Subject: Tracked firefighting robot with water cannon

We fit fire protection at a customer's waste-sorting yard. Bales smoulder there and gas bottles burst, so his crew can't walk up with a hose. We need a small radio-controlled robot on tracks that takes a water cannon to the fire. Other yards will follow, so plan for 40 a year.

The cannon must deliver 1,200 L/min with 8 bar at the nozzle. The pump gives up to 10 bar at the robot. Hoses end in size 50 claw couplings to GOST R 53279, and the robot's half of the coupling screws in by a G2 pipe thread. The operator aims 30 degrees to each side and from level to 60 degrees up, spraying at the full rate. He sweeps from side to side within 5 seconds and can change from a jet to a wide spray. The robot must neither tip nor slide on wet concrete.

It drags its own filled hose, a pull of 400 N, at 0.8 m/s or more, over loose scrap and 100 mm kerbs. It passes a 700 mm doorway and parks in a bay 1,000 mm long. With the cannon in its driving position it must clear conveyors at 750 mm. Four people must be able to lift it, so 110 kg at most. The yard charges at 24 V, and one charge must last two hours, a quarter of that towing.

It works in spray, dirt and radiant heat; the hull must meet IP65. The operator needs a picture, light and a warning of combustible gas. If power fails, or someone presses a stop on the robot, it must stand still and shut off its water within 5 seconds.

We want a mid-priced machine. A small sheet-metal and machining shop will build it and assemble it by hand. Moulds, dies and press tools won't pay at this number.

**Design reasoning**

## What the jet does to a small robot

At 8 bar water leaves at about 40 m/s, so 20 kg/s pushes back with up to 20 × 40 = 800 N. The robot weighs about 90 kg, or 883 N. Recoil therefore sets the layout; towing comes second.

I put the tilt axis only 430 mm above the ground and 355 mm behind the track's nose. The rear wheels stand at 807 mm. They are unsprung, so the hull can't squat under recoil. I estimate the centre of mass 0.33 m ahead of them, which gives 883 × 0.33 = 291 N m against tipping.

- Barrel level: 800 × 0.43 = 344 N m. It tips.
- Barrel 15 degrees up: 773 × 0.43 − 207 × 0.452 = 239 N m. It stands, but 291 / 239 = 1.2 is too thin a margin on an estimate.
- Barrel 30 degrees up: 693 × 0.43 − 400 × 0.452 = 117 N m. It stands, with a margin of 2.5.

The controller therefore opens the valve only from 30 degrees up, and holds the barrel above that until the valve is shut. To spray lower it must know the pressure: up to half of it, the recoil makes at most 400 × 0.43 = 172 N m even with the barrel level. That takes a pressure sensor between hose and valve, and a limiter that holds the pressure down; the limiter and the sensor's port, lead and input on the control board have still to be worked out. The 5.5 kg battery lies in the hull's front half.

## Choices that the recoil and the scrap decide

| Question | Chosen | Alternative | Why it loses |
|---|---|---|---|
| Driving the rear wheel | Gearbox in the hull, chain to a wheel behind it | Wheel on the gearbox shaft, at 660 mm | At full pressure and 30 degrees the recoil then makes 176 N m, so the centre of mass would have to lie within 460 mm of the nose; I estimate 477 |
| Bringing water to the barrel | Pipe loop, barrel 38 mm beside the pan axis | Tilt joint straight on the riser, barrel 51 + 92 + 51 = 194 mm off | 800 × 0.194 = 155 N m on the pan drive, instead of 30 |
| Wheels under the track | Sprung rocker and bogies | Rigid row | One stone lifts that whole side |
| Holding the aim | Worm gears | Spur gears with a brake | Each axis needs a brake, against recoil in pan and the barrel's weight in tilt |

## Driving a wheel that stands behind the hull

Each side has a 750 W, 3,000 rpm motor on a 20:1 right-angle gearbox: 2.4 × 20 × 0.9 = 43 N m, 86 at peak. The drive star has eight teeth at a 50.3 mm track pitch, so 150 rpm gives 1.0 m/s. At a 64 mm pitch radius the rated pull is 670 N a track, less chain loss.

Towing takes 400 N plus about 90 N of rolling drag, or 245 N a track. Turning on the spot adds about 205 N (friction 0.7, 654 mm of ground contact, tracks 490 mm apart). Together that is 29 N m.

The 08B chain runs on two 19-tooth sprockets of 38.6 mm radius and sees 86 / 0.0386 = 2,230 N at peak. It breaks at about 18 kN. The rear axle is 3 mm eccentric; turning it takes up 11 mm of chain.

## Running over scrap and kerbs

The raised idler gives the track a front ramp from 30 to 130 mm above the ground, so a 100 mm kerb meets the ramp. Idler and first road wheel share a rocker that swings 12 degrees each way, about 25 mm at the road wheel. Two arms a side each carry a four-wheel bogie. Each rocker and arm has a 13 N/mm spring over a damper.

## Water, pan and tilt

The waterway is 50 mm or 2 inch pipe, apart from a 46 mm throat in the nozzle. In the pipe, 10 bar gives 1 × 60.3 / (2 × 2.8) = 11 MPa. A ball valve behind the inlet is held open by power and shut by its spring in 3 s.

Pan and tilt share one swivel: a hollow spindle in two 60 × 78 × 10 bearings and a 50-tooth worm wheel. The worm's lead angle is asin(1.75 / 21) = 4.8 degrees, so it locks itself at rest; if the jet's shaking makes it creep in the test, its motor needs a brake.

- **Pan:** needs 30 N m against recoil, plus seal friction. A 3 N m motor gives 3 × 50 × 0.3 = 45 N m. At 150 rpm it turns 18 degrees a second.
- **Pan bearings:** their middles are 31 mm apart, so the upper one takes 800 × 155 / 31 = 4,000 N. This size stands about 11 kN, rather less in stainless steel. At 10 bar the water also lifts the spindle with 1 × 2,820 = 2,820 N, or 0.26 of 11 kN and more in stainless, where so thin a bearing should take a quarter at most. Tilt bears the same thrust. The bearing's maker must confirm it, or a thrust bearing must take it; life is to be tested.
- **Tilt:** the recoil passes through the axis. About 8 kg of barrel and water at 0.2 m needs 16 N m; even at the same efficiency of 0.3 the drive gives 2.7 × 50 × 0.3 = 40.
- **Nozzle sleeve:** a 600 N actuator moves it 20 mm in 4 s, from spray to jet.

The nozzle's ring gap is 3.5 mm, or 550 mm². A strainer with 3 mm slots keeps out stones that would jam it; it lifts out once the hose coupling is unscrewed.

## Pieces for forty robots a year

| Pieces | Material | Process, and what it asks |
|---|---|---|
| Belly, hull sides | Steel S235, 2.5 mm | Laser, folding, welding; straight bends |
| Deck, hatch, rear box | Aluminium 5052 | Laser, folding, welding; foam seals, with metal stops under deck and hatch |
| Side, fork and inner plates, cheeks, arms | Aluminium 6061, 4 to 20 mm | Laser; then fits are bored or reamed and threads tapped |
| Chain cases, swivel housings | Aluminium 6061 | Milled; few set-ups |
| Hubs, bearing housings, inlet, nozzle | Aluminium 6061 | Turned; round shapes |
| Shafts, axles, stop pins, worms | 42CrMo4 | Turned; worms hardened and ground |
| Spindles, flanges, pipes | Stainless 304 | Turned or sawn; pipes and flanges TIG welded |
| Wheels, drive stars | PA6 | Turned from rod or milled from plate |
| Gaskets | Foam | Laser |

I buy the tracks, handles, motors, gearboxes, dampers, worm wheels, valve, actuator, camera and its housing, lamp, beacon, gas detector, radio and battery.

## Leads and the stop button

The stop button drops the contactor and the relay that feeds the monitor's drives. The motor brakes fall in, the worms hold and the valve shuts. A power failure does the same.

The monitor's leads leave the deck through one 17-pole plug, hang in loops across pan and tilt, and are sleeved in glass fibre against heat. Lamp, beacon and gas detector have their own fuses, so a burnt lead leaves the radio working.

## Building and servicing it

1. Weld and coat the hull.
2. Bolt each inner plate to the hull; fit the gearbox, then the chain in its case, then front arm, top roller, rocker and rear arm.
3. Lay on the track with the top roller wound down, then fit the outer wheels, red plates and handles.
4. Lower in battery, electrics tray and pan swivel; connect the inlet.
5. Close deck and hatch, then bolt on pipe loop, barrel and camera.

The hatch gives access to battery plug, fuses and board. A hexagon behind the hull tensions each chain.

Four people lift the robot by folding handles, one near the nose of each red side plate and one on each fork plate at the rear, so that the weight hangs between them. In an uneven lift two people may carry it all: 110 × 9.81 / 2 = 540 N each, or 1,080 N with a jerk.

- **Side plate:** it is held 87 mm from its handle. A pull 30 degrees outward bends it with 540 × 0.087 + 935 × 0.0125 = 59 N m, or 104 MPa over a width of 136 mm; 6061-T6 stands 240. The fork plate is held 29 mm from its handle and bears less.
- **Rear axle:** it takes about 610 N of the lift on an arm of 116 mm, or 214 MPa; 42CrMo4 stands over 500.

## Check against the brief

The model below still lacks the pressure sensor, a pressure limiter and the gas cut-off; it can't be released without all three.

- **Flow, spray pattern, 10 bar:** to be tested.
- **Hose connection:** met, G2 and size 50 claw.
- **Aim:** range met, 35 degrees each side and −2 to 68 degrees. Spraying below 30 degrees is **missed**. With sensor and limiter it could spray from level, but below 30 degrees only at 1,200 × √0.5 = 850 L/min; the full rate at level needs a friction of 800 / 883 = 0.91. Would 850 do for the yard?
- **Sweep:** met by calculation, 70 / 18 = 3.9 s of the 5 allowed. With the water on, 45 − 30 = 15 N m is left for seal friction; to be tested.
- **Tipping:** holds from 30 degrees up by calculation, with a margin of 2.5; centre of mass to be weighed. A sudden rise to full pressure while the barrel is level would tip it, 344 N m against 291, as the valve takes 3 s to shut; so to spray lower it also needs a limiter that holds the pressure down by itself.
- **Sliding:** to be tested. At 30 degrees, the lowest at which it sprays, it needs a friction of 693 / (883 + 400) = 0.54; at 15 degrees it would need 773 / (883 + 207) = 0.71. If the robot comes out nearer 100 kg, the 0.54 falls to 0.5. On slippery ground the pump pressure must be lowered, which misses the full rate; if wet concrete gives less than 0.54, the lowest angle must rise, to 45 degrees for 566 / (883 + 566) = 0.39.
- **Towing:** speed met by calculation, 1.0 m/s for 0.8. Grip isn't shown: 400 N needs a friction of 0.45 on the level, and, as the hose pulls level, at least (381 + 268) / (842 − 121) = 0.90 where a kerb tilts the robot by asin(100 / 330) = 17.6 degrees or more. If the track's bars slip there in the test, they must be deeper.
- **Scrap and kerbs:** to be tested; the drains under the floor clear the ground by only about 75 mm.
- **Size:** met, 906 × 620 × 649 mm in the driving position, with the handles folded, for a bay of 1,000, a doorway of 700 and conveyors at 750.
- **Mass:** 90 kg estimated; with every piece and lead it may reach about 100. That is too near the limit of 110 kg for an estimate to settle: all pieces must be summed and the robot weighed, and the lift by the handles is to be tested.
- **Two hours:** about 350 Wh of towing and 150 Wh of standing load, against 24 × 34 = 816 Wh; to be tested.
- **Charging:** by a socket on the rear wall; not shown until the yard tells us whether its 24 V charger suits a lithium-ion pack that is full at 29.4 V.
- **IP65, radiant heat:** to be tested. The camera's housing only sheds water; the camera inside is sealed.
- **Picture, light, gas warning:** met on the robot by camera, lamp and detector; the operator's radio and screen aren't part of this design yet and must still be chosen. Cutting off the battery in gas is **missed**.
- **Stop within 5 s:** met, 3 s for the valve; on level ground rolling drag alone stops the robot in 90 × 1.0 / 90 = 1 s, and the brakes sooner.
- **Price:** not costed; to be done before release. No moulds, dies or press tools are needed for the made pieces.

Weak spots still open: the chain cases and fork plates hang only about 20 mm above the ground, on either side of each track, and need skids against scrap. At full tilt the camera's tail clears the beacon's cage by only a few millimetres; the tolerances must be summed, and the cage moved if they use that up. 
One more is the gravest. The robot isn't explosion-protected; its detector only warns. The alarm must also cut off the battery while the gas is too thin to burn; the robot then stands without water. The contactor parts only the track drives from the battery, so a switch for the whole supply, and the reading at which it opens, have still to be worked out.

design.py (build123d, millimetres) builds the pieces and their assembly, and ends with product, the parts list, where each made piece names the folder of its shop programs. Its other words: bodies: what moves as one, the first standing still; joins: how the copies of a body hold; joints: a tree, each at 0 in the pose drawn; stops: copies that meet at the end of a range; loops: pins that close a linkage; couples: gears, screws, belts and cables; springs: their two ends; order: each copy with the way it comes from, and how far; show: about six seconds of the product at work; bends: pressed aside as the other moves; yearly: how many are made in a year; spec: the ratings, loads, sizes and flows of such a product; drives: what moves each axis; tools: tool points with their payload; harnesses: wires and cables with their ends, holds and runs, cut to length. Part 1 of 6:

FILE: design.py
"""Tracked firefighting robot with a pan and tilt water monitor. X runs rearward from the track's nose; the left side is -Y."""
import math

from build123d import *


def polar(radius, angle, centre=(0, 0)):
    return centre[0] + radius * math.cos(math.radians(angle)), centre[1] + radius * math.sin(math.radians(angle))


def heading(a, b):
    return math.degrees(math.atan2(b[1] - a[1], b[0] - a[0]))


def less(a, b):
    return a[0] - b[0], a[1] - b[1]


def corner(a, b, opposite):
    """The angle between the sides a and b of a triangle."""
    return math.degrees(math.acos((a * a + b * b - opposite * opposite) / (2 * a * b)))


# ---- Standards and fits
COARSE = {3: 0.5, 4: 0.7, 5: 0.8, 6: 1, 8: 1.25, 10: 1.5}
CLEAR = {3: 3.4, 4: 4.5, 5: 5.5, 6: 6.6, 8: 9}
CLINCH_HOLE = 6.4  # M5 self-clinching nut
STUD_FLANGE = (7.5, 0.8)  # M6 weld stud, ISO 13918 PT
G2, G2_CORE, G2_PITCH = 59.6, 56.7, 2.309  # pipe thread G2, ISO 228-1
PIPE_D, PIPE_WALL, ELBOW_R = 60.3, 2.8, 51  # 2 inch schedule 10S, short-radius elbows to ASME B16.9
WATERWAY = 50
BEARINGS = {"708": (8, 22, 7), "6001": (12, 28, 8), "6002": (15, 32, 9), "6205": (25, 52, 15), "6804": (20, 32, 7), "7902": (15, 28, 7), "6812": (60, 78, 10)}
SEAT, PRESS, SLIP, RUN = 0.01, 0.05, 0.04, 0.06  # on the shaft: over in a bearing, over in a press fit, under in a pilot, under in a running fit
GRIP = 0.01  # a bore that holds an outer ring is so much under, N7

# ---- Hull; a size ending in _Y is a distance from the middle plane
HULL_Y, HULL_T = 165, 2.5
WALL_Y = HULL_Y - HULL_T
NOSE, CHIN_Z, KEEL_X, FLOOR_Z, TAIL_X = (43, 269), 205, 165, 80, 783  # chin and floor
DECK_Z, DECK_FRONT_X, DECK_REAR_X, REAR_SLOPE, REAR_RUN = 351, 420, 638, 26, 168
FRONT_SLOPE = heading(NOSE, (DECK_FRONT_X, DECK_Z))
DECK_T, GASKET_T, DECK_R = 3, 2, 12
FOAM_T = 3  # self-adhesive closed-cell gaskets, squeezed down to their stops of GASKET_T
RIM_DROP = DECK_T + GASKET_T  # the hull's rim below the deck's top
LIP = 24  # the belly's flanges under the deck
RAIL_T, RAIL_H, RAIL_X = 12, 22, (72, 750)
RAIL_Y = WALL_Y - RAIL_T / 2
RAIL_SCREWS_X, RAIL_SCREW_DROP = (110, 213, 362, 530, 664, 735), 14
DECK_SCREWS_X = (90, 198, 342, 450, 625)
SEAM_RUN = round(math.dist(NOSE, (DECK_FRONT_X, DECK_Z))) - 45  # ahead of it the deck is a hatch over fuses, board and battery
SEAM_GAP, SEAM_SCREWS, BUTT_STRAP, STOP_HOLE = 1, [(x, y) for x in (-13, 13) for y in (-80, 0, 80)], (48, 6), 10.4
LIP_SCREW_IN, LIP_SCREWS_Y = 15, (-125, -42, 42, 125)  # the inner two lie under the lamp and in the rear box
LUG = (30, 32, 6)
LUG_Y = WALL_Y - 23
VENT, BLANK_SCREWS = (634, 305), [(688, 290), (760, 262), (768, 242)]  # the screws close spare mounting holes
TOW_EYE, TOW_SPAN, TOW_ROD, TOW_REACH, TOW_BEND, TOW_DROOP = (106, 208), 80, 7, 24, 11, 15  # its middle's y and z on the rear wall
TOW_IN, TOW_HOLE = 8, 8.2
DRAINS_X, DRAIN_THREAD = (460, 750), 20  # one-way drains in the floor, under the pan swivel and behind the valve

# ---- Track and running gear; places are (x, z)
TRACK_Y, TRACK_W, BELT_T, TREAD_H, CORD, TREADS = 245, 80, 9, 7, 4, 39  # CORD: the pitch line above the inner face
GUIDE_H = 12
GUIDE = {-CORD: (26, 40), 7: (17.5, 37), GUIDE_H: (14, 24)}  # a lug's length and width by height; it runs between the wheels with 0.8 of play
WHEEL_D, SMALL_D, ROLLER_D = 120, 70, 80
WHEEL_IN, WHEEL_OUT, WHEEL_WEB = 20, 38, 32  # faces from the track's middle
WHEEL_PRESS, WHEEL_NIP = 0.09, 0.15  # a nylon wheel is so much tight on its axle, and its screw squeezes it by so much
GROUND = BELT_T + TREAD_H
IDLER, ROAD_WHEEL, ROLLER = (75, 177), (153, GROUND + WHEEL_D / 2), (500, 263)
CHAIN_PITCH, CHAIN_ROLLER, CHAIN_TEETH, CHAIN_LINKS, SPROCKET_T, CHAIN_Y = 12.7, 8.51, 19, 46, 7.2, 186.5  # ISO 606 08B-1
CHAIN_PIN, CHAIN_PLATE_H, CHAIN_JOINER = (4.45, 17), 11.8, 3.9  # the connecting link's pins and clip stand so much further out on one side
CHAIN_R = CHAIN_PITCH / 2 / math.sin(math.pi / CHAIN_TEETH)
CHAIN_RUN, CHAIN_SLACK = (CHAIN_LINKS - CHAIN_TEETH) / 2, 0.25
FORK = CHAIN_RUN * CHAIN_PITCH - CHAIN_SLACK
DRIVE = (660, 164)
FORK_ANGLE = math.degrees(math.asin((ROAD_WHEEL[1] - DRIVE[1]) / FORK))
DRIVE_WHEEL = polar(FORK, FORK_ANGLE, DRIVE)
FORK_R, FORK_GAP = 56, 6
ECCENTRIC, AXLE_FOOT, AXLE_PILOT, AXLE_FLATS, ADJUSTER = 3, 24, 14, 12, (24, 5)  # turning the rear axle takes up 11 mm of chain, 1.9%
AXLE_PIVOT = (DRIVE_WHEEL[0] + ECCENTRIC, DRIVE_WHEEL[1])
CASE_RS, CASE_WALL, CASE_H, CASE_FLOOR, CASE_GAP = (52, 49), 6, 30, 3, 0.5  # chain case; its room clears the connecting link by 1.1 either way round
CASE_EAR, CASE_EAR_REACH, CASE_SCREWS_RUN, CASE_GROOVE, CASE_CORD = 7, 63, (25, 140), (2.8, 1.5), 2  # the groove's width and depth squeeze its O-ring 25%
PINION_HUB, PINION_L, PINION_SCREW_Z, DRUM_SEAL = 45, 28, 20.5, 70
PLUG_THREAD = (10, 1)  # the chain case's flushing plug
INNER_T, PLATE_Y, PLATE_T = 8, TRACK_Y + TRACK_W / 2 + 4, 5  # the track's edge passes inside the red plates
INNER_Y, OUTER_Y = HULL_Y + INNER_T, PLATE_Y + PLATE_T
SPAN = PLATE_Y - INNER_Y
SIDE_PLATE = [(120, 224), (452, 276), (553, 262), (621, 231), (600, 186), (660, 164), (760, 65), (153, 65), (120, 150)]
CHEVRON, CHEVRON_PITCH, CHEVRONS, SPARE_HOLES = (272, 86), 26, 15, [(300, 104), (389, 107)]
ROCKER_PIVOT, ARM_PIVOTS = (276, 144), [(364, 139), (482, 131)]
PIN_D, COLLAR_D, SPACER_D = 12, 16, 14
V_RINGS = {SPACER_D: (3, 3.4, 4.5), PINION_HUB: (5, 5.5, 7), DRUM_SEAL: (6, 6.8, 9)}  # type A, by shaft: section height, width to the lip's root, fitted width
PIN_NECK = (13, 18)  # diameter and width; the front spring's eye swings past here
CHEEK_IN, CHEEK_T, HUB_D, HUB_SEAT, AXLE_HALF = 13.5, 4, 38, 34, WHEEL_WEB - WHEEL_NIP
CHEEK_OUT = CHEEK_IN + CHEEK_T
BUSH = (PIN_D, 18, 12, 24, 3)  # bore, outside, length, flange, flange thickness
SWING = 12
ARM, ARM_T, ARM_R, CRANK, CRANK_R, BOGIE_Z, BOGIE_HALF = 78, 20, 15, 50, 9.5, 72, 38  # with rocker, arm and bogie on their stops, the front bogie's wheel passes the rocker's by 5.9
ROCKER_BOSS = 23  # and their cheeks pass by 3.7
BOGIE_DROP = BOGIE_Z - GROUND - SMALL_D / 2
ARM_DROOPS = [math.degrees(math.asin((z - BOGIE_Z) / ARM)) for x, z in ARM_PIVOTS]
ARM_STOP, TOE, TOE_R = (32, 36), (36, 74), 7  # radius and angle from the arm's line
BOGIE_RANGES = [(-36.5, 6.7), (-16.8, 26.5)]  # until a hub meets the arm or its toe
ROCKER_STOP = (225, 125)
STRUT, SPRING_SEAT, SPRING_FITTED, SPRING_FREE, SPRING_D, SPRING_WIRE, SPRING_COILS = 133, 22, 90, 103, 24, 3.5, 13
DAMPER_ROD, DAMPER_END, BUFFER = 8, 88, (14, 12)  # the buffer takes the last 4 to 5 mm of the stroke, rising to about 1,000 N
ROCKER_ANCHOR, REAR_ANCHOR = (339, 200), (339, 180)
ROCKER_EYE = polar(STRUT, 186, ROCKER_ANCHOR)
CRANK_ANGLE = heading(ARM_PIVOTS[1], REAR_ANCHOR) - corner(CRANK, math.dist(ARM_PIVOTS[1], REAR_ANCHOR), STRUT) + ARM_DROOPS[1]


def on_arm(k, radius, angle):
    """A place on the leading (0) or the trailing (1) arm."""
    return polar(radius, angle - ARM_DROOPS[k] if k else 180 - angle + ARM_DROOPS[k], ARM_PIVOTS[k])


FRONT_ANCHOR = polar(STRUT, 0, on_arm(0, CRANK, CRANK_ANGLE))
PINS = [ROCKER_PIVOT, *ARM_PIVOTS, ROCKER_ANCHOR, REAR_ANCHOR]
STOP_PINS = [ROCKER_STOP, on_arm(0, *ARM_STOP), on_arm(1, *ARM_STOP)]
SPACERS = [*STOP_PINS, (423, 149), (421, 123)]
FORK_SPACERS = [(717, 130), (730, 98)]
CARRY_HANDLES = {"Side plate": ((218, 225), 9), "Fork plate": ((745, 147), -15)}  # each handle's middle and slope
HANDLE_BASE, HANDLE_BOW, HANDLE_SCREW = (126, 16, 3), (55, 50, 10), 38  # the bow's half width, reach and diameter; it passes over the plates' screw heads
SLIDE, SLIDE_SCREW_X, SLIDE_TRAVEL = (124, 26, 10), 48, (-GUIDE_H, 22)  # track tensioner: 22 mm of the loop, 1.1%
JACK_X, JACK_L = 17, 60
STUD_FOOT, ROLLER_WAIST, ROLLER_GRIP = 25, 40, 0.02  # the top roller's outer rings turn under their load, so their seats are bored to the middle of N7
BLOCK, BLOCK_SCREW_X = (56, 16, 10), 20
BLOCK_Z = ROLLER[1] + SLIDE_TRAVEL[0] - (SLIDE[1] + BLOCK[1]) / 2
STAR_TEETH, STAR_T, DRUM_SEAT, DRUM_BOSS, DRUM_PCD, DRUM_END = 8, 20, 38, 60, 50, 30

# ---- Track drive
SHAFT_D, SHAFT_COLLAR, KEY = 25, 30, (8, 7, 25)  # key to DIN 6885
HOUSING_D, HOUSING_T, HOUSING_PILOT, HOUSING_PCD = 110, 24, 60, 84
HOUSING_Y = WALL_Y - HOUSING_T
HOUSING_GROOVE = (102, 2.8, 1.5)  # mean diameter, width, depth; the pilot and the four blind screws lie inside it
REDUCER, REDUCER_PILOT, MOTOR_SQUARE, MOTOR_X = (92, 68), 4, 80, (95, 262)
REDUCER_Y, MOTOR_Y = HOUSING_Y - REDUCER[1], HOUSING_Y - REDUCER[1] / 2
KEYS_Y = (HOUSING_Y - 24, CHAIN_Y + 12)

# ---- Monitor
PAN_X, PAN_Z, TILT, BARREL_Y, ELEVATION = 502, 292, (355, 430), -38, 7
PAN_RANGE, TILT_RANGE, SLEEVE_STROKE = (-35, 35), (-9, 61), 20
TILT_LEAN = 29  # of the tilt motor
# Swivel: z along the flow, from the worm's plane
SWIVEL_D, SWIVEL_BACK, SWIVEL_FRONT, CAVITY = 112, -26, 22, 94
RACES_Z = (-22, 9)
SPINDLE_D, SPINDLE_END, DISC_Z, DISC_T, NECK_Z, INLET_T, INLET_Z, PILOT_D = 60, -36, 30, 6, 42, 8, -50, 58
DISC_PCD, INLET_PCD, INLET_CLOCK = 98, 103, 45 - TILT_LEAN
DISC_SCREWS, DISC_DOWEL, DISC_DOWEL_ANGLE = (72, 128, 252, 308), (4, 14), 48
WEEP, WEEP_D = (35.5, -90 - TILT_LEAN), 2.5  # radius and angle; water that passes the seal leaves here, before the bearings
MODULE, WHEEL_TEETH, WORM_PD, WHEEL_FACE, BACKLASH, WORM_HALF = 1.75, 50, 21, 16, 0.15, 13
LEAD_ANGLE = math.degrees(math.asin(MODULE / WORM_PD))
LEAD = math.pi * MODULE / math.cos(math.radians(LEAD_ANGLE))
WHEEL_PD = WHEEL_TEETH * LEAD / math.pi
WORM_Y = (WHEEL_PD + WORM_PD) / 2
WORM_BOX, WORM_BOX_TOP, WORM_FAR, WORM_SCREW = (-46, 40), (77, 69), 18, -34
THRUST_CUP, THRUST_SCREW_L = (5, 18, 1), 25  # length, and its recess's diameter and depth; the screw behind it takes the play out of the worm's bearings
WORM_PLUG, WORM_PLUG_PINS = (25, 1, 6), (3, 15)  # its thread's diameter, pitch and length; its spanner holes' diameter and distance
ADAPTER, ADAPTER_T, ADAPTER_SCREWS, GEARMOTOR_D, GEARMOTOR_L, GEARMOTOR_PCD, GEARMOTOR_BOSS = 44, 8, 36, 42, 125, 34, 22
WHEEL_KEY, WHEEL_KEY_DEPTH, WHEEL_KEY_ANGLES = (5, 5, 20), 3, (0, 180)  # two low keys, as the spindle is hollow: 64 MPa on the bronze at 86 N m
SENSOR, SENSOR_Z, SENSOR_L = (64, 14), SWIVEL_FRONT - 0.5, 22  # radius and angle; its face is set 1 mm from the dogs
CLOCKS = {"pan": -12 * 360 / WHEEL_TEETH, "tilt": -ELEVATION - TILT_LEAN}  # each spindle in its housing, as drawn
# Two steel dogs on the spindle's rim switch the sensor over the last degree at each end of the range; they touch nothing.
# OVERRUN past the end, with the sensor still on, the end of a slot in the spindle's disc meets a pin in the housing. An axis that wakes at an end tries one way,
# and backs off if its encoder stands still. The tilt drive's peak of 86 N m is 1,830 N on the pin: 155 MPa of bending in it, and 140 MPa on its hole.
DOG_D, DOG_LEAD, OVERRUN, SWEEP = 8, 2, 0.5, PAN_RANGE[1] - PAN_RANGE[0]
END_PIN, END_PIN_IN, END_SLOT, END_PLAY = (8, 18), 10.5, (47, 205), 0.2  # the slot's radius and the angle of its middle
END_PINS = {joint: polar(END_SLOT[0], END_SLOT[1] + CLOCKS[joint] + to_middle) for joint, to_middle in (("pan", sum(PAN_RANGE) / 2), ("tilt", -sum(TILT_RANGE) / 2))}
DOGS = (SENSOR[1] - DOG_LEAD, SENSOR[1] + DOG_LEAD + SWEEP)  # with the spindle at its anticlockwise end
LIMITS = {joint: [a - CLOCKS[joint] - to_end for a in DOGS] for joint, to_end in (("pan", PAN_RANGE[1]), ("tilt", -TILT_RANGE[0]))}
FOOT_D, FOOT_PCD, SUPPORT, SUPPORT_SCREW_X = 165, 145, (170, 318, 8), 65
PAN_SKEW = 6  # the pan swivel is turned so far on its support, which takes its motor 14 mm clear of the valve
SUPPORT_Z = PAN_Z + SWIVEL_BACK - INLET_T
FEED_Z, VALVE_X, VALVE_L, G2_IN = 162, 687, 130, 18  # valve
TILT_Y = BARREL_Y + ELBOW_R + NECK_Z
LOOP_Y = TILT_Y - INLET_Z
PIPES = {"Down pipe": PAN_Z + INLET_Z - FEED_Z - ELBOW_R, "Loop pipe": PAN_X - TILT[0] - 2 * ELBOW_R, "Cross pipe": LOOP_Y - ELBOW_R}
INLET_FLANGE, INLET_BODY, INLET_SCREW_PCD = (100, 3), (92, 45), 118
INLET_COLLAR, INLET_LUG_R, INLET_PLAY = (108, 6), 11, 0.4
COUPLING_RING, CLAW_L, CLAW_ARC, CLAW_CLOCK = (98, 14), 16, 36, 115  # the upper claw's middle, from the right side
INLET_SHANK, INLET_FLOAT = 61, 3  # the inlet is clamped where the welded feed pipe brings it, up to so far off centre
INLET_HOLE = INLET_SHANK + 2 * INLET_FLOAT + 1
STRAINER, STRAINER_RIM, STRAINER_SLOT = (47, 22, 70), (53, 1.5), 3  # the basket's two diameters and length; its slots are narrower than the nozzle's gap
COVER_R, COVER_FLAT, COVER_T, COVER_SCREW, COVER_CLOCK, DECK_HOLE, WIPER_T = 77, 64, 3, (68, 50), -57, 116, 2.5
# Barrel: z from the tilt axis toward the tip, y up, x to the left
COLLAR, COLLAR_Z, COLLAR_FLAT, COLLAR_SCREW = 86, (62, 84), 37, 13
NUT_AF, NUT_Z, NUT_COLLAR_Z, BODY_D, MOUTH_Z, STRAIGHTENER_L = 82, (COLLAR_Z[1], 108), (114, 118), 75, 330, 15
THROAT_D, THROAT_END, STRAIGHTENER_PRESS = 46, 196, 0.09  # the straightener is shrunk in against a shoulder, on which the water presses it
BAND_AF, BAND_Z = 96, (162, 187)
SLEEVE_Z, SLEEVE_DS = (190, 240, 260, 338, 353), (92, 100, 116, 123)
SLEEVE_RINGS_Z, FOG_Z, FOG_T, FOG_D, FOG_PCD, FOG_TEETH = (216, 323), 346, 3, 112, 103, 24  # the O-rings wipe the sleeve's bore
GUIDE_RING, GUIDE_RINGS_Z, SLEEVE_GAP = (72, BODY_D - RUN, 9.5), (226, 313), 0.5  # between them it rides on PTFE, clear of the body; only a friction of 0.59 would lock it
BAFFLE_D, BAFFLE_Z, STEM_END = 62, (MOUTH_Z + 9, 376), 366
ACTUATOR, ACTUATOR_Z, ACTUATOR_PINS = (74, 170), 186, SLEEVE_STROKE + 105  # its tube's radius and angle, its rear pin, and from pin to pin when drawn in
ACTUATOR_EYE, ACTUATOR_TUBE, ACTUATOR_GEARS, ACTUATOR_MOTOR = 20, (33, 108), (44, 14, 44), (34, 38, 102)  # diameter, end; width, start, end; diameter, offset, end
CLEVIS, CLEVIS_END, CLEVIS_BASE, CLEVIS_SEAT, CLEVIS_SCREWS, CLEVIS_PIN = (32, 30), 8, 7, 55, (5, 18), (6, 35)  # length and width; its seats lie so far from the barrel's axis

# ---- Camera, level as drawn; places are (x, z)
HOOD, HOOD_W, HOOD_T, HOOD_R = [(170, 580), (426, 580), (398, 649), (170, 649)], 80, 2.5, (34, 28)
VISOR = [(160, 660), (173, 660), (193, 606), (226, 603), (226, 590), (390, 590), (390, 570), (160, 570)]
CAMERA_X, CAMERA_Z, CAMERA_W, LENS_Z = (211, 416), (556, 590), 74, 606
CAMERA_SEAMS_X, CAMERA_SEAM, HOOD_RECESS = (226, 372), (1, 0.6), (390, 587, 601)  # the end caps' seams: width and depth; the rear cap's band: front, foot, top
CAMERA_SCREWS = [(x, y) for x in (286, 328) for y in (-18, 18)]
MODULE_SCREWS_X, CAMERA_GLAND_X, LATCH_X = (236, 262), 398, 300
LATCH_Z, LATCH_W, BAIL_L, BAIL_WIRE = 570, 12, 31, 1.6
BRACKET, BRACKET_T = [(274, 556), (274, 546), (266, 501), (283, 500), (272, 413), (290, 411), (301, 499), (327, 498), (335, 546), (335, 556)], 3

# ---- On the deck
LAMP, LAMP_L, LAMP_H, LAMP_REACH, LAMP_FINS, LAMP_CABLE_Y = (57, 323), 172, 63, (-17, 57), 9, 20
LAMP_CAP_SCREWS, LAMP_CAP_ARC = [(12, 26), (12, -26), (21, 0)], (27, 48)  # the arc's radius, and its reach each way in degrees
YOKE_T, YOKE_SCREW, LAMP_GLAND_X = 3, (38, 60), 156
BEACON, BEACON_D, BEACON_H, BEACON_PCD = (567, -109), 90, (26, 85), 64  # so far to the side that the camera's tail swings clear of the cage
CAGE_R, CAGE_WIRE, CAGE_BEND, CAGE_BARS = 50, 2.5, 5, 6  # the bars stand inside the rings
CAGE_H, CAGE_RINGS_Z = 101, (1.5 * CAGE_WIRE, 45, 84)  # to the wires' middles; the lowest ring lies on the feet
CAGE_FEET, CAGE_FOOT_L, CAGE_FOOT_R = (120, 3, -34), 13, 4  # their screws' circle, number and first angle
AERIAL, AERIAL_H = (622, 25), 284
SOCKET, PLUG_TURN = polar(80, COVER_CLOCK + 180, (PAN_X, 0)), 200
BOX_RUN, BOX_H, BOX_T = (24, REAR_RUN), 51, 2  # along the rear slope
BOX_SCREWS_RUN, BOX_SCREW_H = (50, 137), 41
BOX_END_T, SILL_W, SILL_T, SILL_SQUEEZE = 8, 9, 6, 2  # the lid is a closed hood that stands on one frame of foam
BOX_WINDOW = ((80, -20), (56, 190))
STOP_BUTTON, GAUGE, POWER_BUTTON, DETECTOR, DETECTOR_PCD, PROBE_DROP = (48, -35), (72, -82), (105, -82), (117, 30), 78, 21

# ---- Inside the hull
BATTERY, BATTERY_X, PAD_T, CRADLE_T, STRAP_W, STRAP_STUD_Y = (170, 250, 96), 262, 5, 2, 50, 139
PAD_Z, PAD_SQUEEZE, BATTERY_PLAY = FLOOR_Z + HULL_T + CRADLE_T, 1.5, 1
BATTERY_Z = PAD_Z + PAD_T - PAD_SQUEEZE
TRAY_X, TRAY_Y, TRAY_Z, TRAY_T, TRAY_SCREWS_X = (130, 392), 148, 203, 5, (148, 380)
BOARD, BOARD_X, BOARD_HOLES, STANDOFF = (124, 136, 1.6), 322, (114, 126), 8
DRIVER, DRIVER_AT, DRIVER_HOLES = (112, 56, 32), (312, 109), (96, 68)
KEEPER_D, KEEPER_PLAY = 8, 0.1  # the tray's rear edge slides under two shoulder screws, so it comes out through the hatch once its front screws are out
POWER_X, POWER_H, POWER_BLOCKS = 168, 30, {"Fuse block": -97, "Contactor": -5, "Minus bar": 88}
STUDS = {"Fuse block": (-30, -10, 10, 30), "Contactor": (-15, 15), "Minus bar": (-30, -10, 10, 30)}
POWER_FEET = {"Fuse block": 44, "Contactor": 35, "Minus bar": 44}
BATTERY_SOCKET, BATTERY_SOCKET_Z = (4, 42, 22), 72
RADIO, RADIO_Y, RADIO_FOOT = (76, 48, 22), 116, 44
CLIP_REACH, TRAY_CLIP = 12, (240, -132)  # from a P-clip's screw to its bundle; the screw of the charging wires' clip


# ======== Sketches and holes that many pieces share
BASE = (Align.CENTER, Align.CENTER, Align.MIN)
HANG = (Align.CENTER, Align.CENTER, Align.MAX)
UP, DOWN = (0, 0, 1), (0, 0, -1)


def half_section(*corners):
    """Half the section of a round piece about Z, from corners (diameter, z) or (diameter, z, chamfer)."""
    spots, points = [Vector(c[0] / 2, c[1]) for c in corners], []
    for k, (spot, given) in enumerate(zip(spots, corners)):
        beside = (spots[k - 1], spots[(k + 1) % len(spots)])
        points += [spot + (other - spot).normalized() * given[2] for other in beside] if len(given) > 2 else [spot]
    return outline([(p.X, p.Y) for p in points], Plane.XZ)


def outline(points, plane=Plane.XY):
    """A polygon; a corner (x, y, radius) is rounded."""
    flat = [p[:2] for p in points]
    clockwise = sum(a[0] * b[1] - a[1] * b[0] for a, b in zip(flat, flat[1:] + flat[:1])) < 0
    with BuildSketch(plane) as sketch:
        Polygon(*(flat[::-1] if clockwise else flat), align=None)
        for x, y, radius in (p for p in points if len(p) > 2):
            fillet(sketch.vertices().sort_by_distance((x, y, 0))[0], radius)
    return sketch.sketch


def wrapped(*circles):
    """What a taut band encloses round circles (centre, radius), listed anticlockwise."""
    pairs = list(zip(circles, circles[1:] + circles[:1]))
    normals = [heading(a, b) - math.degrees(math.acos((ra - rb) / math.dist(a, b))) for (a, ra), (b, rb) in pairs]
    with BuildSketch() as sketch:
        with BuildLine():
            for k, ((a, ra), (b, rb)) in enumerate(pairs):
                middle = normals[k - 1] + (normals[k] - normals[k - 1]) % 360 / 2
                ThreePointArc(polar(ra, normals[k - 1], a), polar(ra, middle, a), polar(ra, normals[k], a))
                Line(polar(ra, normals[k], a), polar(rb, normals[k], b))
        make_face()
    return sketch.sketch


def shifted(points, by):
    """An open line of points, moved to its left."""
    ways = [heading(a, b) for a, b in zip(points, points[1:])]
    turns = [0, *((b - a + 180) % 360 - 180 for a, b in zip(ways, ways[1:])), 0]
    return [polar(by / math.cos(math.radians(turn / 2)), way + turn / 2 + 90, p) for p, way, turn in zip(points, ways[:1] + ways, turns)]


def folded(points, thickness, radius, plane):
    """The section of a bent sheet that lies to the left of the points."""
    lefts = [(heading(b, c) - heading(a, b)) % 360 < 180 for a, b, c in zip(points, points[1:], points[2:])]
    other = shifted(points, thickness)
    near = [(*p, radius + thickness * left) for p, left in zip(points[1:], lefts)]
    far = [(*p, radius + thickness * (not left)) for p, left in zip(other[1:], lefts)]
    return outline([points[0], *near, points[-1], other[-1], *far[::-1], other[0]], plane)


def stop_slot(radius, angle, swing=SWING, pin=SPACER_D, play=0.5):
    """The curved slot whose ends meet a pin after so much swing each way."""
    half = swing - math.degrees(play / radius)
    with BuildSketch() as sketch:
        SlotArc(Edge.make_three_point_arc(*(polar(radius, angle + k * half) for k in (-1, 0, 1))), pin + 2 * play)
    return sketch.sketch


def ring(diameter, count, start=0, centre=(0, 0)):
    return [polar(diameter / 2, start + k * 360 / count, centre) for k in range(count)]


def grid(length, width, centre=(0, 0)):
    return [(centre[0] + i * length / 2, centre[1] + j * width / 2) for i in (-1, 1) for j in (-1, 1)]


def tapped(at, along, d, length, pitch=None):
    pitch = pitch or COARSE[d]
    return {"at": at, "along": along, "d": round(d - pitch + 0.01, 1), "depth": length + 2.5 * pitch, "tap": d, "tap_depth": length, "pitch": pitch}


def drilled(at, along, d, depth):
    return {"at": at, "along": along, "d": d, "depth": depth}


def reamed(at, along, d, depth):
    return {"at": at, "along": along, "d": d - 0.3, "depth": depth, "ream": d}


def sunk(at, along, screw, depth):
    """For a countersunk screw to ISO 10642."""
    return {"at": at, "along": along, "d": CLEAR[screw], "depth": depth, "countersink": round(2.24 * screw + 0.04, 1)}


def end_taps(length, first, second, deep=16, start=0):
    return [tapped((0, 0, start), UP, first, deep), tapped((0, 0, start + length), DOWN, second, deep)]


def drill(holes):
    """Cuts the holes in the piece that is being built."""
    for hole in holes:
        d, start, depth = hole["d"], -0.02, hole["depth"]
        entry = [(d, start)]
        if "ream" in hole:
            entry = [(hole["ream"], start), (hole["ream"], depth - 0.5), (d, depth - 0.5)]
        if "tap" in hole:
            entry = [(hole["tap"], start), (hole["tap"], hole["tap_depth"]), (d, hole["tap_depth"])]
        if "countersink" in hole:
            entry = [(hole["countersink"] - 2 * start, start), (d, (hole["countersink"] - d) / 2)]
        plane = Plane(hole["at"], z_dir=hole["along"])
        section = half_section((0, start), *entry, (d, depth), (0, depth + 0.3 * d))
        revolve(section.moved(plane.location), Axis(hole["at"], hole["along"]), mode=Mode.SUBTRACT)


def pierce(places, diameter):
    """Round holes in the sketch that is being drawn."""
    with Locations(*places):
        Circle(diameter / 2, mode=Mode.SUBTRACT)


def punch(places, diameter, reach=8):
    """Round holes square to a sheet, at locations on its face."""
    with Locations(*places):
        Cylinder(diameter / 2, 2 * reach, mode=Mode.SUBTRACT)


# ======== Hull and deck
DECK_LINE = [NOSE, (DECK_FRONT_X, DECK_Z), (DECK_REAR_X, DECK_Z), polar(REAR_RUN, -REAR_SLOPE, (DECK_REAR_X, DECK_Z))]
FRONT_DECK = Pos(NOSE[0], 0, NOSE[1]) * Rot(0, -FRONT_SLOPE, 0)
REAR_DECK = Pos(DECK_REAR_X, 0, DECK_Z) * Rot(0, REAR_SLOPE, 0)
SEAM = FRONT_DECK * Pos(SEAM_RUN, 0)
BOX_TOP = REAR_DECK * Pos(0, 0, BOX_H)
REAR_WALL = Location(Plane((TAIL_X, 0, FEED_Z), x_dir=(0, 1, 0), z_dir=(1, 0, 0)))


def deck_z(x, drop=0):
    line = shifted(DECK_LINE, -drop)
    return min(a[1] + (x - a[0]) * (b[1] - a[1]) / (b[0] - a[0]) for a, b in zip(line, line[1:]))


def under_deck(x0, x1, drop):
    """The line that runs so far below the deck's top."""
    return [(x0, deck_z(x0, drop)), *shifted(DECK_LINE, -drop)[1:3], (x1, deck_z(x1, drop))]


def on_deck(x, y):
    return Pos(x, y, deck_z(x)) * Rot(0, -FRONT_SLOPE if x < DECK_FRONT_X else REAR_SLOPE if x > DECK_REAR_X else 0, 0)


def spot(place, x=0, y=0, z=0):
    return tuple(round(v, 4) for v in (place * Pos(x, y, z)).position)


def way(place, x=0, y=0, z=1):
    return tuple(round(v, 6) for v in ((place * Pos(x, y, z)).position - place.position).normalized())


BOW_X = NOSE[0] + 2
RIM = under_deck(BOW_X, TAIL_X, RIM_DROP)
KEEL = [RIM[0], (BOW_X, CHIN_Z), (KEEL_X, FLOOR_Z), (TAIL_X, FLOOR_Z), RIM[-1]]
TAIL_RUN = math.dist(RIM[-1], polar(RIM_DROP, -90 - REAR_SLOPE, DECK_LINE[2]))
RAIL_SCREWS = [(x, deck_z(x, RAIL_SCREW_DROP)) for x in RAIL_SCREWS_X]
DECK_SCREWS = [on_deck(x, side * RAIL_Y) for x in DECK_SCREWS_X for side in (-1, 1)]
LIPS = [FRONT_DECK * Pos(LIP_SCREW_IN + 1, 0), REAR_DECK * Pos(TAIL_RUN - LIP_SCREW_IN, 0) * Rot(0, 0, 180)]
NOSE_SCREWS, TAIL_SCREWS = ([lip * Pos(0, y) for y in LIP_SCREWS_Y] for lip in LIPS)
YOKE_SCREWS = [FRONT_DECK * Pos(YOKE_SCREW[0], side * YOKE_SCREW[1]) for side in (-1, 1)]
CAGE_SCREWS = [on_deck(*p) for p in ring(*CAGE_FEET, BEACON)]
COVER_SCREWS = [on_deck(*polar(COVER_SCREW[0], COVER_CLOCK + half + k * COVER_SCREW[1], (PAN_X, 0))) for half in (0, 180) for k in (-1, 1)]
BEACON_SCREWS = [on_deck(*p) for p in ring(BEACON_PCD, 3, 90, BEACON)]
INLET_SCREWS = [REAR_WALL * Pos(*p) for p in ring(INLET_SCREW_PCD, 4, 45)]
TOW_EYES = [Pos(TAIL_X - HULL_T / 2, side * TOW_EYE[0], TOW_EYE[1]) * Rot(0, 90 + TOW_DROOP, 0) * Rot(0, 0, 90) for side in (-1, 1)]
CHARGE_SOCKET = REAR_WALL * Pos(-75, 84)
DRAINS = [Pos(x, 0, FLOOR_Z + HULL_T) for x in DRAINS_X]
CHARGE_HOLE, GLAND_HOLE, SOCKET_HOLE = 20.2, 12.2, 17.2


def make_hull_side():
    with BuildPart() as side:
        with BuildSketch():
            add(outline([*RIM[::-1], *((*p, 2 * HULL_T) for p in KEEL[1:4])]))
            pierce(RAIL_SCREWS + BLANK_SCREWS, CLEAR[5])
            pierce(SPACERS + FORK_SPACERS + ring(HOUSING_PCD, 4, 0, DRIVE), CLEAR[8])
            pierce([DRIVE], HOUSING_PILOT + 0.5)
            pierce([VENT], GLAND_HOLE)
        extrude(amount=HULL_T / 2, both=True)
    return side.part


def make_belly():
    with BuildPart() as belly:
        line = [polar(LIP, FRONT_SLOPE, KEEL[0]), *KEEL, polar(LIP, 180 - REAR_SLOPE, KEEL[-1])]
        extrude(folded(line, HULL_T, HULL_T, Plane.XZ), WALL_Y, both=True)
        punch(NOSE_SCREWS + TAIL_SCREWS + INLET_SCREWS, CLINCH_HOLE)
        punch([REAR_WALL], INLET_HOLE)
        punch([CHARGE_SOCKET], CHARGE_HOLE)
        punch([REAR_WALL * Pos(side * TOW_EYE[0] + k * TOW_SPAN / 2, TOW_EYE[1] - FEED_Z) for side in (-1, 1) for k in (-1, 1)], TOW_HOLE)
        punch(DRAINS, DRAIN_THREAD + 0.2)
    return belly.part


LUG_HOLES = [tapped((0, 0, 0), DOWN, 6, LUG[2] + 2)]


def make_hull_lug():
    with BuildPart() as lug:
        with Locations((0, WALL_Y - LUG_Y - LUG[1] / 2)):
            Box(*LUG, align=HANG)
        drill(LUG_HOLES)
    return lug.part


RAIL_HOLES = [*(tapped((x, -RAIL_T / 2, z), (0, 1, 0), 5, RAIL_T + 2) for x, z in RAIL_SCREWS),
              *(tapped(spot(on_deck(x, 0), z=-RIM_DROP), way(on_deck(x, 0), z=-1), 5, 13) for x in DECK_SCREWS_X)]


def make_deck_rail():
    with BuildPart() as rail:
        top = under_deck(*RAIL_X, RIM_DROP)
        bends = [(*p, DECK_R - GASKET_T) for p in top[1:3]]
        extrude(outline([top[0], *bends, top[3], *under_deck(*RAIL_X, RIM_DROP + RAIL_H)[::-1]], Plane.XZ), RAIL_T / 2, both=True)
        drill(RAIL_HOLES)
    return rail.part


def make_rail_gasket():
    with BuildPart() as gasket:
        extrude(folded(shifted(DECK_LINE, -RIM_DROP), FOAM_T, DECK_R - GASKET_T, Plane.XZ), HULL_Y - RAIL_Y, both=True)
        punch([on_deck(x, 0) for x in DECK_SCREWS_X], STOP_HOLE)
    return gasket.part


CROSS_GASKET_L = 2 * (2 * RAIL_Y - HULL_Y)


def make_lip_gasket():
    with BuildPart() as gasket:
        with BuildSketch():
            with Locations((LIP / 2 - LIP_SCREW_IN, 0)):
                Rectangle(LIP + 2, CROSS_GASKET_L)
            pierce([(0, y) for y in LIP_SCREWS_Y], STOP_HOLE)
        extrude(amount=FOAM_T)
    return gasket.part


def make_seam_gasket():
    with BuildPart() as gasket:
        with BuildSketch():
            Rectangle(BUTT_STRAP[0], CROSS_GASKET_L)
            pierce(SEAM_SCREWS, STOP_HOLE)
        extrude(amount=FOAM_T)
    return gasket.part


BUTT_HOLES = [tapped((*p, 0), DOWN, 4, BUTT_STRAP[1] + 2) for p in SEAM_SCREWS]


def make_butt_strap():
    with BuildPart() as strap:
        Box(BUTT_STRAP[0], 2 * RAIL_Y - RAIL_T - 2, BUTT_STRAP[1], align=HANG)
        drill(BUTT_HOLES)
    return strap.part


def seam_holes(seam, side):
    return [sunk(spot(seam, x, y), way(seam, z=-1), 4, DECK_T + 1) for x, y in SEAM_SCREWS if x * side > 0]


HATCH_SCREWS = [p for p in DECK_SCREWS if p.position.X < SEAM.position.X]
AFT_SCREWS = DECK_SCREWS[len(HATCH_SCREWS):]


def make_hatch():
    """x runs up the front slope."""
    with BuildPart() as hatch:
        Box(SEAM_RUN - SEAM_GAP / 2, 2 * HULL_Y, DECK_T, align=(Align.MIN, Align.CENTER, Align.MAX))
        for places, d in ((HATCH_SCREWS + NOSE_SCREWS, CLEAR[5]), (YOKE_SCREWS, CLINCH_HOLE), ([on_deck(LAMP_GLAND_X, LAMP_CABLE_Y)], GLAND_HOLE)):
            punch([FRONT_DECK.inverse() * p for p in places], d)
        drill(seam_holes(Pos(SEAM_RUN, 0), -1))
    return hatch.part


def make_deck():
    line = [polar(SEAM_RUN + SEAM_GAP / 2, FRONT_SLOPE, NOSE), *DECK_LINE[1:]]
    with BuildPart() as deck:
        extrude(folded(shifted(line, -DECK_T), DECK_T, DECK_R, Plane.XZ), HULL_Y, both=True)
        drill(seam_holes(SEAM, 1))
        punch(AFT_SCREWS + TAIL_SCREWS, CLEAR[5])
        punch(CAGE_SCREWS + COVER_SCREWS, CLINCH_HOLE)
        punch(BEACON_SCREWS, CLEAR[4])
        punch([on_deck(*BEACON), on_deck(*AERIAL)], GLAND_HOLE)
        punch([on_deck(*SOCKET)], SOCKET_HOLE)
        punch([on_deck(PAN_X, 0)], DECK_HOLE)
        with BuildSketch(REAR_DECK * Pos(*BOX_WINDOW[0])):
            RectangleRounded(*BOX_WINDOW[1], 10)
        extrude(amount=-DECK_T, mode=Mode.SUBTRACT)
    return deck.part


def make_box_frame():
    """Floor and cheeks of the rear box; x runs down the slope."""
    with BuildPart() as frame:
        section = folded([(-HULL_Y, BOX_H), (-HULL_Y, 0), (HULL_Y, 0), (HULL_Y, BOX_H)], BOX_T, BOX_T, Plane.YZ.offset(BOX_RUN[0]))
        extrude(section, BOX_RUN[1] - BOX_RUN[0])
        punch([REAR_DECK.inverse() * p for p in TAIL_SCREWS], CLEAR[5])
        punch([Location((x, 0, BOX_SCREW_H), (90, 0, 0)) for x in BOX_SCREWS_RUN], CLEAR[5], HULL_Y)
        with BuildSketch(Pos(*BOX_WINDOW[0])):
            RectangleRounded(*BOX_WINDOW[1], 10)
        extrude(amount=BOX_T, mode=Mode.SUBTRACT)
    return frame.part


LID_Y, LID_FOOT, LID_RUN = HULL_Y - BOX_T - 1, BOX_T + SILL_T - SILL_SQUEEZE, (BOX_RUN[0] + BOX_T, BOX_RUN[1] - BOX_T)
DETECTOR_D, PROBE_THREAD = 66, 20


def make_box_lid():
    with BuildPart() as lid:
        section = folded([(LID_RUN[1], LID_FOOT), (LID_RUN[1], BOX_H), (LID_RUN[0], BOX_H), (LID_RUN[0], LID_FOOT)], BOX_T, BOX_T, Plane.XZ)
        extrude(section, LID_Y, both=True)
        for at, d in ((STOP_BUTTON, 16.2), (GAUGE, 22.2), (POWER_BUTTON, 22.2), (DETECTOR, DETECTOR_D + 0.5)):
            punch([Pos(*at, BOX_H)], d)
        punch([Pos(*p, BOX_H) for p in ring(DETECTOR_PCD, 3, 60, DETECTOR)], CLEAR[4])
        punch([Location((LID_RUN[1], DETECTOR[1], BOX_H - PROBE_DROP), (0, 90, 0))], PROBE_THREAD + 1)
    return lid.part


def make_sill_gasket():
    length, width = BOX_RUN[1] - BOX_RUN[0], 2 * (HULL_Y - 2 * BOX_T)
    with BuildPart() as gasket:
        with BuildSketch():
            Rectangle(length, width)
            RectangleRounded(length - 2 * SILL_W, width - 2 * SILL_W, 4, mode=Mode.SUBTRACT)
        extrude(amount=SILL_T)
    return gasket.part


BOX_END_HOLES = [tapped((x, BOX_SCREW_H, BOX_END_T / 2), DOWN, 5, BOX_END_T + 2) for x in BOX_SCREWS_RUN]


def make_box_end():
    front, rear, top = LID_RUN[0] + BOX_T, LID_RUN[1] - BOX_T, BOX_H - BOX_T
    with BuildPart() as plate:
        extrude(outline([(front, LID_FOOT), (rear, LID_FOOT), (rear, top, BOX_T), (front, top, BOX_T)]), BOX_END_T / 2, both=True)
        drill(BOX_END_HOLES)
    return plate.part


def make_riser_cover():
    with BuildPart() as cover:
        with BuildSketch():
            Circle(COVER_R)
            with Locations((0.3, 0)):
                Rectangle(COVER_FLAT, 2 * COVER_R, align=(Align.MIN, Align.CENTER), mode=Mode.INTERSECT)
            Circle(PIPE_D / 2 + 2, mode=Mode.SUBTRACT)
            pierce([polar(COVER_SCREW[0], k * COVER_SCREW[1]) for k in (-1, 1)], CLEAR[5])
        extrude(amount=COVER_T)
    return cover.part


def make_riser_wiper():
    """Grips the riser; the fitter slits it, lays it round and bonds it shut."""
    with BuildPart() as wiper:
        with BuildSketch():
            Circle(COVER_SCREW[0] - STOP_HOLE / 2)
            Circle(PIPE_D / 2 - 0.5, mode=Mode.SUBTRACT)
        extrude(amount=WIPER_T / 2, both=True)
    return wiper.part


LAMP_ON_YOKE = spot(FRONT_DECK.inverse(), LAMP[0], 0, LAMP[1])[::2]


def make_lamp_yoke():
    half, (x, z) = LAMP_L / 2 + YOKE_T, LAMP_ON_YOKE
    with BuildPart() as yoke:
        extrude(folded([(-half, z + 14), (-half, 0), (half, 0), (half, z + 14)], YOKE_T, YOKE_T, Plane.YZ), 60)
        ear = outline([(8, 0), (50, 0), (50, 14), (x + 12, z + 13, 12), (x - 14, z + 13, 12), (8, 14)], Plane.XZ)
        extrude(ear, half, both=True, mode=Mode.INTERSECT)
        punch([Location((x, 0, z), (90, 0, 0))], CLEAR[8], half)
        punch([FRONT_DECK.inverse() * p for p in YOKE_SCREWS + NOSE_SCREWS[1:3]], CLEAR[5])
    return yoke.part


def wire_section(path, diameter):
    with BuildSketch(Plane(path @ 0, z_dir=path % 0)) as section:
        Circle(diameter / 2)
    return section.sketch


def bow_path(half, foot, top, radius):
    """A wire's middle line: up one leg, across, and down the other."""
    with BuildLine(Plane.XZ) as path:
        FilletPolyline((-half, foot), (-half, top), (half, top), (half, foot), radius=radius)
    return path.wire()


def make_cage_foot():
    """A hairpin of wire round its screw; the legs point toward -x."""
    with BuildPart() as foot:
        with BuildLine() as path:
            Line((-CAGE_FOOT_L, -CAGE_FOOT_R), (0, -CAGE_FOOT_R))
            CenterArc((0, 0), CAGE_FOOT_R, -90, 180)
            Line((0, CAGE_FOOT_R), (-CAGE_FOOT_L, CAGE_FOOT_R))
        sweep(wire_section(path.wire(), CAGE_WIRE), path.wire())
    return foot.part


CAGE_BAR_AT, CAGE_RING_R = polar(CAGE_R, 360 / CAGE_BARS), CAGE_R + CAGE_WIRE
CAGE_BAR = (CAGE_BAR_AT[1], CAGE_WIRE / 2, CAGE_H - CAGE_WIRE, CAGE_BEND)
CAGE_BOW = (CAGE_R, CAGE_WIRE / 2, CAGE_H, CAGE_BEND)
TOW_BOW = (TOW_SPAN / 2, -TOW_IN, TOW_REACH, TOW_BEND)


def make_cage_bar():
    """Two of these stand side by side, under the bow."""
    path = bow_path(*CAGE_BAR)
    with BuildPart() as bar:
        sweep(wire_section(path, CAGE_WIRE), path)
    return bar.part


def make_cage_bow():
    path = bow_path(*CAGE_BOW)
    with BuildPart() as bow:
        sweep(wire_section(path, CAGE_WIRE), path)
    return bow.part


def make_cage_ring():
    """A hoop of wire, butt-welded."""
    with BuildPart() as hoop:
        Torus(CAGE_RING_R, CAGE_WIRE / 2)
    return hoop.part


def make_tow_eye():
    """Takes the hose's strain strap or a recovery line; its legs pass the rear wall at z = 0."""
    path = bow_path(*TOW_BOW)
    with BuildPart() as eye:
        sweep(wire_section(path, TOW_ROD), path)
    return eye.part


def make_battery_cradle():
    half = BATTERY[0] / 2 + CRADLE_T + BATTERY_PLAY
    with BuildPart() as cradle:
        extrude(folded([(-half, 28), (-half, 0), (half, 0), (half, 28)], CRADLE_T, CRADLE_T, Plane.XZ), 60, both=True)
    return cradle.part


def make_battery_pad():
    with BuildPart() as pad:
        with BuildSketch():
            RectangleRounded(BATTERY[0] - 10, 116, 5)
        extrude(amount=PAD_T)
    return pad.part


STRAP_H = BATTERY_Z + BATTERY[2] - FLOOR_Z - HULL_T


def make_battery_strap():
    half, top = BATTERY[1] / 2 + BATTERY_PLAY, STRAP_H
    with BuildPart() as strap:
        line = [(-STRAP_STUD_Y - 11, 0), (-half, 0), (-half, top), (half, top), (half, 0), (STRAP_STUD_Y + 11, 0)]
        extrude(folded(line, CRADLE_T, CRADLE_T, Plane.YZ), STRAP_W / 2, both=True)
        punch([Pos(0, side * STRAP_STUD_Y) for side in (-1, 1)], STUD_FLANGE[0] + 0.7)
    return strap.part


TRAY_SCREWS = [(x, side * LUG_Y) for x in TRAY_SCREWS_X for side in (-1, 1)]
BOARD_SCREWS = [*grid(*BOARD_HOLES, (BOARD_X, 0)), (BOARD_X + BOARD_HOLES[0] / 2, 0), (BOARD_X - BOARD_HOLES[0] / 2, 0)]
DRIVER_SCREWS = [p for side in (-1, 1) for p in grid(*DRIVER_HOLES, (DRIVER_AT[0], side * DRIVER_AT[1]))]
POWER_SCREWS = [(POWER_X, y + k * POWER_FEET[block]) for block, y in POWER_BLOCKS.items() for k in (-1, 1)]

TRAY_HOLES = [*(tapped((*p, 0), DOWN, 3, TRAY_T + 2) for p in BOARD_SCREWS), *(tapped((*p, 0), DOWN, 4, TRAY_T + 2) for p in [*DRIVER_SCREWS, *POWER_SCREWS, TRAY_CLIP])]


def make_tray():
    with BuildPart() as tray:
        with BuildSketch():
            with Locations((sum(TRAY_X) / 2, 0)):
                RectangleRounded(TRAY_X[1] - TRAY_X[0], 2 * TRAY_Y, 6)
            pierce(TRAY_SCREWS[:2], CLEAR[6])
            for x, y in TRAY_SCREWS[2:]:
                SlotCenterPoint((TRAY_X[1], y), (x, y), KEEPER_D + 0.4, mode=Mode.SUBTRACT)
        extrude(amount=-TRAY_T)
        drill(TRAY_HOLES)
    return tray.part


SUPPORT_CLIPS = [(-72, -112), (72, -112)]
SUPPORT_HOLES = [tapped((*p, 0), DOWN, 4, SUPPORT[2] + 2) for p in [(-RADIO_FOOT, RADIO_Y), (RADIO_FOOT, RADIO_Y), *SUPPORT_CLIPS]]


def make_monitor_support():
    with BuildPart() as support:
        with BuildSketch():
            RectangleRounded(*SUPPORT[:2], 6)
            Circle(SWIVEL_D / 2 + 3, mode=Mode.SUBTRACT)
            Rectangle(SUPPORT[0], PIPE_D + 6, align=(Align.MIN, Align.CENTER), mode=Mode.SUBTRACT)  # the feed pipe passes
            pierce(ring(FOOT_PCD, 4, 45), CLEAR[8])
            pierce(grid(2 * SUPPORT_SCREW_X, 2 * LUG_Y), CLEAR[6])
        extrude(amount=-SUPPORT[2])
        drill(SUPPORT_HOLES)
    return support.part


# ======== Track units; plates are drawn as seen from the left, round pieces with z pointing outward
def track_loop(grown):
    wheel = WHEEL_D / 2 + grown
    return wrapped((IDLER, wheel), (ROAD_WHEEL, wheel), (DRIVE_WHEEL, wheel), (ROLLER, ROLLER_D / 2 + grown))


def tread_places():
    """Even steps along the pitch line from the rear of the drive wheel; z points outward."""
    line = track_loop(CORD).wire()
    start = line.param_at_point(polar(WHEEL_D / 2 + CORD, 0, DRIVE_WHEEL))
    sense = math.copysign(1, (line % start).Y)
    steps = [(start + k / TREADS) % 1 for k in range(TREADS)]
    return [Plane(line @ t, x_dir=line % t, z_dir=(line % t).cross(Vector(0, 0, sense))).location for t in steps]


def make_track():
    """Its maker winds the cord on a round drum, covers it and cures it round; it is drawn as it lies on the wheels."""
    top = BELT_T - CORD + TREAD_H
    with BuildPart() as lug:
        for height, size in GUIDE.items():
            with BuildSketch(Plane.XY.offset(-CORD - height)):
                Rectangle(*size)
        loft(ruled=True)
        extrude(outline([(-7, 0), (7, 0), (4, top), (-4, top)], Plane.XZ), TRACK_W / 2, both=True)  # bar
        extrude(outline([(-13, 0), (13, 0), (10, top), (-10, top)], Plane.XZ), 15, both=True)  # middle block
    places = tread_places()
    with BuildPart() as track:
        with BuildSketch():
            add(track_loop(BELT_T))
            add(track_loop(0), mode=Mode.SUBTRACT)
        extrude(amount=TRACK_W / 2, both=True)
        with Locations(*places):
            add(lug.part)
    return track.part


SLIDE_SCREWS = [(ROLLER[0] + k * SLIDE_SCREW_X, ROLLER[1]) for k in (-1, 1)]
BLOCK_SCREWS = [(ROLLER[0] + k * BLOCK_SCREW_X, BLOCK_Z) for k in (-1, 1)]
CASE_ANGLE = heading(DRIVE, AXLE_PIVOT)
CASE_EARS = [(DRIVE, CASE_ANGLE + 180), (AXLE_PIVOT, CASE_ANGLE), *((polar(run, CASE_ANGLE, DRIVE), CASE_ANGLE + k * 90) for run in CASE_SCREWS_RUN for k in (-1, 1))]
CASE_SCREWS = [polar(CASE_EAR_REACH, angle, root) for root, angle in CASE_EARS]
CASE_NIPPLE, CASE_PLUG = polar(CHAIN_R, 45, AXLE_PIVOT), polar(CASE_RS[1] - PLUG_THREAD[0] / 2, -90, AXLE_PIVOT)
CASE_OPENINGS = [(DRIVE, PINION_HUB + 2 * CASE_GAP), (AXLE_PIVOT, DRUM_BOSS + 2 * (ECCENTRIC + CASE_GAP))]
CASE_SEAT = 12.5  # its screws' heads, above the inner plate


def chain_room(grown=0):
    return wrapped((DRIVE, CASE_RS[0] + grown), (AXLE_PIVOT, CASE_RS[1] + grown))


def chain_case_outline():
    with BuildSketch() as plan:
        add(chain_room(CASE_WALL))
        for (root, angle), screw in zip(CASE_EARS, CASE_SCREWS):
            add(wrapped((root, 5 * CASE_EAR), (screw, CASE_EAR)))
        fillet([v for v in plan.vertices() if any(math.dist((v.X, v.Y), p) < 3 * CASE_EAR for p in CASE_SCREWS) and chain_room().distance_to(v) < CASE_WALL + 0.1], 9)
    return plan.sketch


def make_left_chain_case():
    """Packed with grease and sealed: by an O-ring on the inner plate, and by a V-ring on each hub and spacer that passes its floor."""
    wide, deep = CASE_GROOVE
    with BuildPart() as case:
        with BuildSketch():
            add(chain_case_outline())
            for centre, d in CASE_OPENINGS:
                pierce([centre], d)
            pierce(FORK_SPACERS, SPACER_D + 2 * CASE_GAP)
            pierce(CASE_SCREWS, CLEAR[5])
        extrude(amount=CASE_H)
        extrude(chain_room(), CASE_H - CASE_FLOOR, mode=Mode.SUBTRACT)
        with BuildSketch():
            add(chain_room((CASE_WALL + wide) / 2))
            add(chain_room((CASE_WALL - wide) / 2), mode=Mode.SUBTRACT)
        extrude(amount=deep, mode=Mode.SUBTRACT)
        with Locations(*[(*p, CASE_SEAT) for p in CASE_SCREWS]):
            Cylinder(5, CASE_H, align=BASE, mode=Mode.SUBTRACT)
    return case.part


def make_right_chain_case():
    left = make_left_chain_case()
    with BuildPart() as case:
        add(left)
        mirror(about=Plane.XY, mode=Mode.REPLACE)
    return case.part


def inner_plate_holes(side):
    """Drilled from the face that lies on the hull."""
    z, along = side * INNER_T / 2, (0, 0, -side)
    return [*(sunk((*p, z), along, 8, INNER_T + 1) for p in [*PINS, FRONT_ANCHOR]), reamed((*AXLE_PIVOT, z), along, AXLE_PILOT, INNER_T + 2),
            *(tapped((*p, z), along, 6, INNER_T + 3) for p in [*SLIDE_SCREWS, CASE_NIPPLE]), *(tapped((*p, z), along, 5, INNER_T + 2) for p in BLOCK_SCREWS + CASE_SCREWS),
            tapped((*CASE_PLUG, z), along, PLUG_THREAD[0], INNER_T + 3, PLUG_THREAD[1])]


def make_left_inner_plate():
    with BuildPart() as plate:
        with BuildSketch():
            add(outline([(205, 106, 10), (700, 106), (700, 200), (660, 221), (566, 240, 10), (566, 286, 8), (434, 286, 8), (434, 226, 10), (325, 218, 10), (205, 145, 10)]))
            add(chain_case_outline())
            add(outline([(535, 126, 8), (592, 126, 8), (592, 212, 8), (535, 222, 8)]), mode=Mode.SUBTRACT)
            add(outline([(362, 166, 8), (480, 166, 8), (480, 210, 8), (362, 202, 8)]), mode=Mode.SUBTRACT)
            pierce(SPACERS + FORK_SPACERS, CLEAR[8])
            pierce([DRIVE], HOUSING_PILOT + 0.2)
        extrude(amount=INNER_T / 2, both=True)
        drill(inner_plate_holes(-1) + housing_screw_holes(-1))
    return plate.part


def housing_screw_holes(side):
    return [sunk((*p, -side * INNER_T / 2), (0, 0, side), 8, INNER_T + 1) for p in ring(HOUSING_PCD, 4, 0, DRIVE)]


def make_right_inner_plate():
    left = make_left_inner_plate()
    with BuildPart() as plate:
        add(left)
        mirror(about=Plane.XY, mode=Mode.REPLACE)
    return plate.part


def handle_taps(plate):
    middle, slope = CARRY_HANDLES[plate]
    return [tapped((*polar(k * HANDLE_SCREW, slope, middle), PLATE_T / 2), DOWN, 5, PLATE_T + 2) for k in (-1, 1)]


def make_side_plate():
    with BuildPart() as plate:
        with BuildSketch() as face:
            add(outline(SIDE_PLATE))
            for centre, d in ((IDLER, 152), (ROAD_WHEEL, 140), (ROLLER, 90)):
                pierce([centre], d)
            add(wrapped((DRIVE, FORK_R + FORK_GAP), (DRIVE_WHEEL, FORK_R + FORK_GAP)), mode=Mode.SUBTRACT)
            fillet([v for v in face.vertices() if math.dist((v.X, v.Y), DRIVE) > FORK_R + 2 * FORK_GAP], 3)
            chevron = outline([(-9, 0), (0, -11), (8, -11), (-1, 0), (8, 11), (0, 11)])
            with Locations(*[(CHEVRON[0] + k * CHEVRON_PITCH, CHEVRON[1]) for k in range(CHEVRONS)]):
                add(chevron, mode=Mode.SUBTRACT)  # mud falls out here
            pierce(PINS + SPACERS, CLEAR[6])
            pierce([ROCKER_EYE], 32)  # reaches the spring's pin
            pierce(SPARE_HOLES, 5)
        extrude(amount=PLATE_T / 2, both=True)
        drill(handle_taps("Side plate"))
    return plate.part


def make_fork_plate():
    with BuildPart() as plate:
        with BuildSketch():
            add(wrapped((DRIVE, FORK_R), (DRIVE_WHEEL, FORK_R)))
            pierce([DRIVE], BEARINGS["6804"][1] - GRIP)
            pierce([*FORK_SPACERS, AXLE_PIVOT], CLEAR[6])
        extrude(amount=PLATE_T / 2, both=True)
        drill(handle_taps("Fork plate"))
    return plate.part


CAP_T = 2
CAP_GROOVE = (41, 7, 2)  # mean diameter, width, depth


def dished_cap(diameter, dish):
    return half_section((CLEAR[6], 0), (diameter, 0, 0.3), (diameter, 2 * CAP_T, 0.8), (dish, 2 * CAP_T, 0.5), (dish, CAP_T), (CLEAR[6], CAP_T))


def rocker_cap_section():
    return dished_cap(54, 13)


def make_rocker_cap():
    mean, wide, deep = CAP_GROOVE
    with BuildPart() as cap:
        revolve(rocker_cap_section(), Axis.Z)
        with BuildSketch(Plane.XY.offset(2 * CAP_T)):
            Circle((mean + wide) / 2)
            Circle((mean - wide) / 2, mode=Mode.SUBTRACT)
        extrude(amount=-deep, mode=Mode.SUBTRACT)
    return cap.part


def make_pivot_cap():
    with BuildPart() as cap:
        revolve(dished_cap(32, 22), Axis.Z)
    return cap.part


def rod_section(diameter, z0, z1):
    return half_section((0, z0), (diameter, z0, 0.5), (diameter, z1, 0.5), (0, z1))
